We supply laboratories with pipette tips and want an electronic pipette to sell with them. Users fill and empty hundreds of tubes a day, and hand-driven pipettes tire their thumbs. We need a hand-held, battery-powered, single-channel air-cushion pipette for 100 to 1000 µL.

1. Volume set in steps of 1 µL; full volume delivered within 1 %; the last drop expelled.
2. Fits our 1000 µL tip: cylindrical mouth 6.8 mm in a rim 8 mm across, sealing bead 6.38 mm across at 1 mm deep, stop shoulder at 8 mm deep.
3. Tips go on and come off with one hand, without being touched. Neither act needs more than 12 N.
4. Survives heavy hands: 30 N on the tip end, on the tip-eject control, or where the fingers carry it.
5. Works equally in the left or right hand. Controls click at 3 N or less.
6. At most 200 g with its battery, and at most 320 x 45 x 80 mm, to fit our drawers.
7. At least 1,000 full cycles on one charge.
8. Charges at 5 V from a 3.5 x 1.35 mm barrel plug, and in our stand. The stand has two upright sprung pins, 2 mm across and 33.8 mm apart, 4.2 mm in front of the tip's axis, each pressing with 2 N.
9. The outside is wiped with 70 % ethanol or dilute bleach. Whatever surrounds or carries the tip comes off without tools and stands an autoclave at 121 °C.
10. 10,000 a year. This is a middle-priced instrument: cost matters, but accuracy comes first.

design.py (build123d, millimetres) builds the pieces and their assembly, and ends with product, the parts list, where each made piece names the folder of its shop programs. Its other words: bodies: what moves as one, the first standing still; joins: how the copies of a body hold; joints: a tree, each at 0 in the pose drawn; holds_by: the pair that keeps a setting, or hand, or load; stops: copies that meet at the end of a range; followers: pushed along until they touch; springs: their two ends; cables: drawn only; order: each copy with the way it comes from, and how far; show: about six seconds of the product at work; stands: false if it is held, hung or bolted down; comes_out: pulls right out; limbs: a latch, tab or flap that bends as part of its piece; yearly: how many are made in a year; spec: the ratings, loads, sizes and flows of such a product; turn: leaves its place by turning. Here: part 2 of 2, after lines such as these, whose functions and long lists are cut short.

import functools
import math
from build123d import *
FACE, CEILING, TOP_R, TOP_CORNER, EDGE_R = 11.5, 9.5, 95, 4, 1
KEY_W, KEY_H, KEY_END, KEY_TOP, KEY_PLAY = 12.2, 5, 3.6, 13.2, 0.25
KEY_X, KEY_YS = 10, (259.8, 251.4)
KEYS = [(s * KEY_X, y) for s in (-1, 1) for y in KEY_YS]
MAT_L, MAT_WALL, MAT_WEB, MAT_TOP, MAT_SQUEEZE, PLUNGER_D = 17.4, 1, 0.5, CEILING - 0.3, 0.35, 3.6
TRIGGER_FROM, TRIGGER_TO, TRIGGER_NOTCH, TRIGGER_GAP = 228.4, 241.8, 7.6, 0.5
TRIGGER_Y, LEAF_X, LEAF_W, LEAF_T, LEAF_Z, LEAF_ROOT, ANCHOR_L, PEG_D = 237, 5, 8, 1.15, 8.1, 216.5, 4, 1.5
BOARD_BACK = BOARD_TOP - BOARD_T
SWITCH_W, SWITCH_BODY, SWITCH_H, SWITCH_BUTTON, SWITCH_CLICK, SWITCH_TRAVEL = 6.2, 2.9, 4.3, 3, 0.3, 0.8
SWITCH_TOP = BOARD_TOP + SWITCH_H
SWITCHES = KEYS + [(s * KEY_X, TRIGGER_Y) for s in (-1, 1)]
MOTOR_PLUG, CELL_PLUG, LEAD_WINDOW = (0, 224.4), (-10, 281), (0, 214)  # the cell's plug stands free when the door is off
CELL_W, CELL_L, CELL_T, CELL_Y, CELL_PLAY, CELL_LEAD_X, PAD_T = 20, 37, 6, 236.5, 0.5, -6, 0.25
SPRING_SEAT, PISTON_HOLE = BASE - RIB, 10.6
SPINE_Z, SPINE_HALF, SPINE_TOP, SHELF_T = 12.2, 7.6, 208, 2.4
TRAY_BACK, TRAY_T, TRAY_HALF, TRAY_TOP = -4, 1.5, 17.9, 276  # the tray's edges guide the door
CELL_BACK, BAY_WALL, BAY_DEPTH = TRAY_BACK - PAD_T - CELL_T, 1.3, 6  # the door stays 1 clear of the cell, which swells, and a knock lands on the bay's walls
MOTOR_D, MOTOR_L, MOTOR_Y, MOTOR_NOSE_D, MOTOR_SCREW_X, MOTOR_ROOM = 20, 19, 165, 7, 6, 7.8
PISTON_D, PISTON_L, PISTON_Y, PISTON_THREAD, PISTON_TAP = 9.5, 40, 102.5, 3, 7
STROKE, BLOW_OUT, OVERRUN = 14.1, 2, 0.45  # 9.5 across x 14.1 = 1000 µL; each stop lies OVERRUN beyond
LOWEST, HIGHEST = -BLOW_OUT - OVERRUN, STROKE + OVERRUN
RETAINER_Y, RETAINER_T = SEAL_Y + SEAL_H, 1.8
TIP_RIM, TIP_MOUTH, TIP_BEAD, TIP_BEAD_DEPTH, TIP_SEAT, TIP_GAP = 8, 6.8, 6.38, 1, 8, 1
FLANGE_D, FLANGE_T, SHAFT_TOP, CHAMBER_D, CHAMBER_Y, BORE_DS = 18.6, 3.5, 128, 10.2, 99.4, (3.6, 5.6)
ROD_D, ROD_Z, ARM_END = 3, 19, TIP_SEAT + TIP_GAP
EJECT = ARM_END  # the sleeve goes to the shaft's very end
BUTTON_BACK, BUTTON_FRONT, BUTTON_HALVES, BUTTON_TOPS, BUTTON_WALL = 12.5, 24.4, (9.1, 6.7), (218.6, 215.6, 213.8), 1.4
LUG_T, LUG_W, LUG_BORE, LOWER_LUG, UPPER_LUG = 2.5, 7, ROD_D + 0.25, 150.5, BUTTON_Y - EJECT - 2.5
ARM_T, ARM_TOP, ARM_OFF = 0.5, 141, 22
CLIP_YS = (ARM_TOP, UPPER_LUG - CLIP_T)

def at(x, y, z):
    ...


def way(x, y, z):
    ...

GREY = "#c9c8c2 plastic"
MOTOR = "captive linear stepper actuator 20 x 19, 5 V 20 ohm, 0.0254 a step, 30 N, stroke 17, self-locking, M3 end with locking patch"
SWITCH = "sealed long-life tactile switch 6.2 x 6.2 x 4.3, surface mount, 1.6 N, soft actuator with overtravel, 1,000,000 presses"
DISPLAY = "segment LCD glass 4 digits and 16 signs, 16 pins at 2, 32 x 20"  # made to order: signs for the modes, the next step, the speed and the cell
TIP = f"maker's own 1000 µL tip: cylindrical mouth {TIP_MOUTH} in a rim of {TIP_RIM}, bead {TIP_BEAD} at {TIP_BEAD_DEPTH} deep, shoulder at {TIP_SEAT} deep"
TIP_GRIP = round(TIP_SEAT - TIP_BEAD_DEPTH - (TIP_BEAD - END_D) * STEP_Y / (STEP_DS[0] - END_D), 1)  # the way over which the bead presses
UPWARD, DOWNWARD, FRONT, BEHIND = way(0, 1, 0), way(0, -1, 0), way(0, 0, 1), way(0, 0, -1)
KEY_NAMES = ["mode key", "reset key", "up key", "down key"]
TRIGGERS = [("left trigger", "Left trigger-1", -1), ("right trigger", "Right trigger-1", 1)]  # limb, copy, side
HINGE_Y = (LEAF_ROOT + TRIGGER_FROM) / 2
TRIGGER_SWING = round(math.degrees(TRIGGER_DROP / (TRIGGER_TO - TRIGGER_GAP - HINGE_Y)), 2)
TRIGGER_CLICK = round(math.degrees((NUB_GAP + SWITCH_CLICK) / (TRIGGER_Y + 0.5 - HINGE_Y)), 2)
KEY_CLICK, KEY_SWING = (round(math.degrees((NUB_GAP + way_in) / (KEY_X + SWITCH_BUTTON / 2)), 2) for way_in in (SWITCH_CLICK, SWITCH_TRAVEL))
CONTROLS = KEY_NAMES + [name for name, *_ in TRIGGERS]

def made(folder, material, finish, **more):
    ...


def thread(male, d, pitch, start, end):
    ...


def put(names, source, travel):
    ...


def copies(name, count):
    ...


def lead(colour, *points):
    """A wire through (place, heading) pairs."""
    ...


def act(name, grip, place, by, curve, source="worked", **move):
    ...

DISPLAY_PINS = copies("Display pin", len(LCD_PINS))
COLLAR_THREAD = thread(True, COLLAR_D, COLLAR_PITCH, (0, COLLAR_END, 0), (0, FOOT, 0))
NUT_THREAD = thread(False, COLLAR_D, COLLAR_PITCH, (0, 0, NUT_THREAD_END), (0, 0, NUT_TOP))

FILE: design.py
product = {
    "name": "Electronic single-channel pipette, 100 to 1000 µL",
    "yearly": 10000,
    "pieces": {
        "Handle": made("handle", "PC-ABS", GREY),
        "Front cover": made("front_cover", "PC-ABS", GREY),
        "Battery door": made("battery_door", "PC-ABS", GREY),
        "Backbone": made("backbone", "PBT-GF30", "dark grey plastic", threads=[COLLAR_THREAD]),
        "Left trigger": made("left_trigger", "PC-ABS", GREY),
        "Right trigger": made("right_trigger", "PC-ABS", GREY),
        "Window": made("window", "PC", "clear"),
        "Key mat": made("key_mat", "silicone", "#14523a plastic"),
        "Board": made("board", "FR4", "green"),
        "Charging contact": made("charging_contact", "brass C260", "nickel"),
        "Piston": made("piston", "stainless steel 316", "polished stainless steel", threads=[thread(False, PISTON_THREAD, 0.5, (0, 0, PISTON_L), (0, 0, PISTON_L - PISTON_TAP))]),
        "Piston spring": made("piston_spring", "stainless steel 304", "stainless steel"),
        "Seal retainer": made("seal_retainer", "acetal (POM)", "white plastic"),
        "Seal ring": made("seal_ring", "PTFE", "white plastic"),
        "Tip shaft": made("tip_shaft", "PVDF", "#e6e8ee plastic"),
        "Coupling nut": made("coupling_nut", "PP", GREY, threads=[NUT_THREAD]),
        "Ejector button": made("ejector_button", "PC-ABS", GREY),
        "Ejector rod": made("ejector_rod", "stainless steel 316", "stainless steel"),
        "Ejector spring": made("ejector_spring", "stainless steel 304", "stainless steel"),
        "Ejector arm": made("ejector_arm", "stainless steel 316", "polished stainless steel"),
        "Motor": {"bought": MOTOR, "material": "steel", "finish": "zinc steel", "grams": 30, "threads": [thread(False, 2, 0.4, (s * MOTOR_SCREW_X, 0, 0), (s * MOTOR_SCREW_X, 0, 4.5)) for s in (-1, 1)]},
        "Motor shaft": {"bought": MOTOR, "material": "stainless steel 303", "finish": "stainless steel", "grams": 4, "threads": [thread(True, PISTON_THREAD, 0.5, (0, 0, 0), (0, 0, -6))]},
        "Switch": {"bought": SWITCH, "material": "pa6", "finish": "black plastic", "grams": 0.25},
        "Switch button": {"bought": SWITCH, "material": "silicone", "finish": "grey plastic", "grams": 0.025},
        "Display": {"bought": DISPLAY, "material": "glass", "finish": "#6f8f80 plastic", "grams": 4.2},
        "Display pin": {"bought": DISPLAY, "material": "tinned bronze", "finish": "tin", "grams": 0.02},
        "Jack": {"bought": "miniature power jack for a 3.5 x 1.35 barrel plug, round nose, two legs, 1 A", "material": "pbt", "finish": "black plastic", "grams": 0.6},
        "Cell": {"bought": "lithium pouch cell 602035, 3.7 V, 0.4 Ah, 6 x 20 x 37, with protection board, thermistor and plug", "material": "cell in aluminium foil", "finish": "aluminium", "grams": 8.5},
        "Foam pad": {"bought": "removable double-sided foam tape 15 x 28 x 0.25, with pull tab", "material": "foam", "finish": "white", "grams": 0.1},
        "Display tape": {"bought": "double-sided foam tape 28 x 8 x 1.5", "material": "foam", "finish": "white", "grams": 0.1},
        "O-ring": {"bought": "ORING 11x1.5", "material": "rubber FKM"},
        "Keeper ring": {"bought": "ORING 1.6x1", "material": "rubber EPDM"},
        "Clip": {"bought": "DIN6799 2.3", "finish": "stainless steel"},
        "Housing screw": {"bought": "TAPPING 2.2x19", "finish": "stainless steel"},
        "Board screw": {"bought": "TAPPING 2.2x13", "finish": "stainless steel"},
        "Backbone screw": {"bought": "TAPPING 2.2x9.5", "finish": "stainless steel"},
        "Motor screw": {"bought": "ISO7045 M2x5", "finish": "stainless steel"},  # with a locking patch
    },
    "bodies": {
        "housing": ["Handle-1"],
        "piston": ["Piston-1", "Motor shaft-1"],
        "ejector": ["Ejector button-1", "Ejector rod-1", *copies("Clip", 2), "Keeper ring-1"],
        "arm": ["Ejector arm-1"],
        **{f"{name} switch": [button] for name, button in zip(CONTROLS, copies("Switch button", 6))},
    },
    "joins": [
        ["Window-1", "Front cover-1", "glue"], ["Foam pad-1", "Backbone-1", "glue"], ["Cell-1", "Foam pad-1", "glue"], ["Display tape-1", "Board-1", "glue"], ["Display-1", "Display tape-1", "glue"],
        *[[copy, "Display-1", "glue"] for copy in DISPLAY_PINS],
        *[[copy, "Front cover-1", "weld"] for _, copy, _ in TRIGGERS],
        *[[copy, "Board-1", "solder"] for copy in copies("Switch", 6) + copies("Charging contact", 2) + DISPLAY_PINS + ["Jack-1"]],
        ["Ejector rod-1", "Ejector button-1", "glue"],
        ["Battery door-1", "Backbone-1", "snap"],  # a round detent, from which the thumb slides the door off upward
    ],
    "joints": [
        {"name": "stroke", "type": "slide", "on": "housing", "moves": "piston", "at": at(0, MOTOR_Y, 0), "axis": UPWARD, "range": [LOWEST, HIGHEST], "holds_by": ["Motor-1", "Motor shaft-1"]},
        {"name": "eject", "type": "slide", "on": "housing", "moves": "ejector", "at": at(0, UPPER_LUG, ROD_Z), "axis": DOWNWARD, "range": [0, EJECT]},
        {"name": "arm off", "type": "slide", "on": "ejector", "moves": "arm", "at": at(0, ARM_TOP, ROD_Z), "axis": DOWNWARD, "range": [0, ARM_OFF], "comes_out": True, "holds_by": ["Keeper ring-1", "Ejector arm-1"]},
        *[{"name": f"{name} switch", "type": "slide", "on": "housing", "moves": f"{name} switch", "at": at(x, y, SWITCH_TOP), "axis": BEHIND, "range": [0, SWITCH_TRAVEL]}
          for name, (x, y) in zip(CONTROLS, SWITCHES)],
    ],
    "limbs": [
        *[{"name": name, "of": "Key mat-1", "box": [[x - KEY_W / 2 - 0.1, y - KEY_H / 2 - 0.1, SWITCH_TOP], [x + KEY_W / 2 + 0.1, y + KEY_H / 2 + 0.1, 15]],
           "at": at(0, y, MAT_TOP), "axis": UPWARD if x > 0 else DOWNWARD, "range": [0, KEY_SWING]} for name, (x, y) in zip(KEY_NAMES, KEYS)],
        *[{"name": name, "of": copy, "box": [[-21, HINGE_Y, 0], [21, TRIGGER_TO, 15]], "at": at(s * LEAF_X, HINGE_Y, LEAF_Z + LEAF_T / 2), "axis": [-1, 0, 0], "range": [0, TRIGGER_SWING]}
          for name, copy, s in TRIGGERS],
    ],
    "followers": [{"joint": f"{name} switch", "between": [button, name], "toward": -1} for name, button in zip(CONTROLS, copies("Switch button", 6))],
    "stops": [
        {"joint": "stroke", "at": LOWEST, "between": ["Motor shaft-1", "Motor-1"]},
        {"joint": "stroke", "at": HIGHEST, "between": ["Motor shaft-1", "Motor-1"]},
        {"joint": "eject", "at": 0, "between": ["Clip-2", "Backbone-1"]},
        {"joint": "eject", "at": EJECT, "between": ["Ejector button-1", "Backbone-1"]},
        {"joint": "arm off", "at": 0, "between": ["Ejector arm-1", "Clip-1"]},
        *[{"joint": f"{name} switch", "at": SWITCH_TRAVEL, "between": [f"Switch button-{i + 1}", f"Switch-{i + 1}"]} for i, name in enumerate(KEY_NAMES)],
        *[{"joint": name, "at": TRIGGER_SWING, "between": [name, "Front cover-1"]} for name, *_ in TRIGGERS],
    ],
    "springs": [
        {"copy": "Piston spring-1", "from": ["housing", at(0, RETAINER_Y + RETAINER_T, 0)], "to": ["housing", at(0, SPRING_SEAT, 0)]},
        {"copy": "Ejector spring-1", "from": ["housing", at(0, LOWER_LUG + LUG_T, ROD_Z)], "to": ["ejector", at(0, CLIP_YS[1], ROD_Z)]},
    ],
    "cables": [
        *[lead(colour, ((i - 1.5, MOTOR_Y + MOTOR_L, -7), UPWARD), ((i - 1.5, SPINE_TOP, -7), UPWARD), ((i - 1.5, LEAD_WINDOW[1], TRAY_BACK + 1), FRONT), ((i - 1.5, MOTOR_PLUG[1] - 2.5, BOARD_BACK - 1.4), UPWARD))
          for i, colour in enumerate(["red", "blue", "green", "black"])],
        *[lead(colour, ((CELL_LEAD_X + i - 1, CELL_Y + CELL_L, CELL_BACK + 2), UPWARD), ((CELL_PLUG[0] + 2 * (i - 1), CELL_PLUG[1], BOARD_BACK - 6), FRONT)) for i, colour in enumerate(["white", "black", "red"])],  # thermistor, minus, plus: pins 3, 2, 1 of the cell's socket
    ],
    "order": [
        put(["Backbone-1"], FRONT, 0),
        put(["Motor-1", "Motor shaft-1"], BEHIND, 25),
        put(copies("Motor screw", 2), DOWNWARD, 50),
        put(["Piston-1"], DOWNWARD, 30),
        {"group": "circuit", "steps": [
            {"put": ["Board-1"]},
            put(copies("Switch", 6) + copies("Switch button", 6), FRONT, 10),
            put(["Jack-1"], BEHIND, 10),
            put(copies("Charging contact", 2), FRONT, 10),
            put(["Display tape-1"], FRONT, 10),
            put(["Display-1", *DISPLAY_PINS], FRONT, 10)]},
        put(["@circuit"], FRONT, 30),
        {"group": "cover", "steps": [
            {"put": ["Front cover-1"]},
            put(["Window-1"], BEHIND, 15),
            *[{**put([copy], FRONT, 15), "turn": {"at": at(0, TRIGGER_FROM, FACE), "axis": [1, 0, 0], "angle": 90}} for _, copy, _ in TRIGGERS],
            put(["Key mat-1"], BEHIND, 20)]},
        put(["@cover"], FRONT, 35),
        put(copies("Board screw", 2), BEHIND, 20),
        put(["Ejector spring-1"], FRONT, 10),
        put(["Ejector rod-1"], UPWARD, 85),
        put(copies("Clip", 2), way(-1, 0, 0), 10),
        put(["Keeper ring-1"], DOWNWARD, 8),
        put(["Ejector button-1"], UPWARD, 20),
        put(["Handle-1"], DOWNWARD, 120),
        put(copies("Housing screw", 2) + ["Backbone screw-1"], BEHIND, 30),
        put(["Piston spring-1"], DOWNWARD, 45),
        put(["Seal retainer-1"], DOWNWARD, 35),
        put(["Seal ring-1"], DOWNWARD, 25),
        put(["O-ring-1"], DOWNWARD, 25),
        put(["Tip shaft-1"], DOWNWARD, 30),
        put(["Coupling nut-1"], DOWNWARD, 135),
        put(["Ejector arm-1"], DOWNWARD, 25),
        put(["Foam pad-1"], BEHIND, 15),
        put(["Cell-1"], BEHIND, 15),
        put(["Battery door-1"], UPWARD, 60),
    ],
    "show": [
        {"move": {"up key": KEY_SWING}, "seconds": 0.3}, {"move": {"up key": 0, "right trigger": TRIGGER_SWING}, "seconds": 0.3},
        {"move": {"right trigger": 0, "stroke": STROKE}, "seconds": 1.2}, {"move": {"left trigger": TRIGGER_SWING}, "seconds": 0.3},
        {"move": {"left trigger": 0, "stroke": -BLOW_OUT}, "seconds": 1.4}, {"move": {"stroke": 0}, "seconds": 0.4},
        {"move": {"eject": EJECT}, "seconds": 1.1}, {"move": {"eject": 0}, "seconds": 1},
    ],
    "stands": False,
    "spec": {
        "size": [287, 40, 71], "grams": 168, "volts": 3.7, "watts": 1.4, "run_hours": 0.8,  # hours of stepping, about 1,400 cycles
        "wetted": ["Tip shaft-1", "Piston-1", "Seal ring-1", "O-ring-1"], "meets": ["water", "ethanol", "bleach", "autoclave"], "range_c": [4, 40],  # these meet only vapour and spills; nut, shaft and arm alone are autoclaved
        "flows": [{"of": "air", "bar": 0.05, "in": at(0, 1, 0), "out": at(0, CHAMBER_Y + 0.3, 0), "bore": 3}],
        "work": [{"drive": "stroke", "by": "motor", "out": "stroke", "travel": STROKE + BLOW_OUT, "newtons": 6, "rated": 22},  # the seal's friction; the thrust at 3.7 V
                 {"drive": "eject", "by": "finger", "out": "eject", "travel": EJECT, "newtons": 4.4}],
        "loads": [{"on": "Tip shaft-1", "newtons": 30, "way": UPWARD, "at": at(0, 0, 0)}, {"joint": "eject", "newtons": 30}],
        "acts": [
            act("lift", "Handle-1", (0, 180, 5), ["weight"], [[0, 0], [1, 1.6], [100, 1.6]], mate="bench"),
            act("key press", "Key mat-1", (KEY_X, KEY_YS[0], KEY_TOP), ["up key", "dome of the bought switch"], [[0, 0], [0.5, 0.2], [KEY_CLICK, 2.3], [KEY_CLICK + 0.3, 1.7], [KEY_SWING, 4]], joint="up key"),
            act("tip on", "Handle-1", (0, 180, 5), ["sealing bead of the tip"], [[0, 0], [TIP_SEAT - TIP_GRIP, 0.2], [TIP_SEAT - 0.1, 4.4], [TIP_SEAT, 9]], "forces from patents on low-force tips, travel worked", mate=TIP),
            act("trigger press", "Right trigger-1", (KEY_X, TRIGGER_Y + 2, FACE), ["right trigger", "dome of the bought switch"], [[0, 0], [0.4, 0.1], [TRIGGER_CLICK, 1.9], [TRIGGER_CLICK + 0.2, 1.3], [TRIGGER_SWING, 2.6]], joint="right trigger"),
            act("tip eject", "Ejector button-1", (0, BUTTON_TOPS[1], ROD_Z), ["Ejector spring-1", "sealing bead of the tip"], [[0, 3.8], [TIP_GAP, 4.2], [TIP_GAP + 0.2, 8.6], [TIP_GAP + TIP_GRIP, 5.3], [EJECT, 6.8]], joint="eject"),
            act("arm off", "Ejector arm-1", (0, 121, ROD_Z), [["Keeper ring-1", "Ejector arm-1"]], [[0, 0], [0.4, 8], [0.8, 4], [5.5, 4], [6.5, 0], [ARM_OFF, 0]], joint="arm off"),
        ],
    },
}
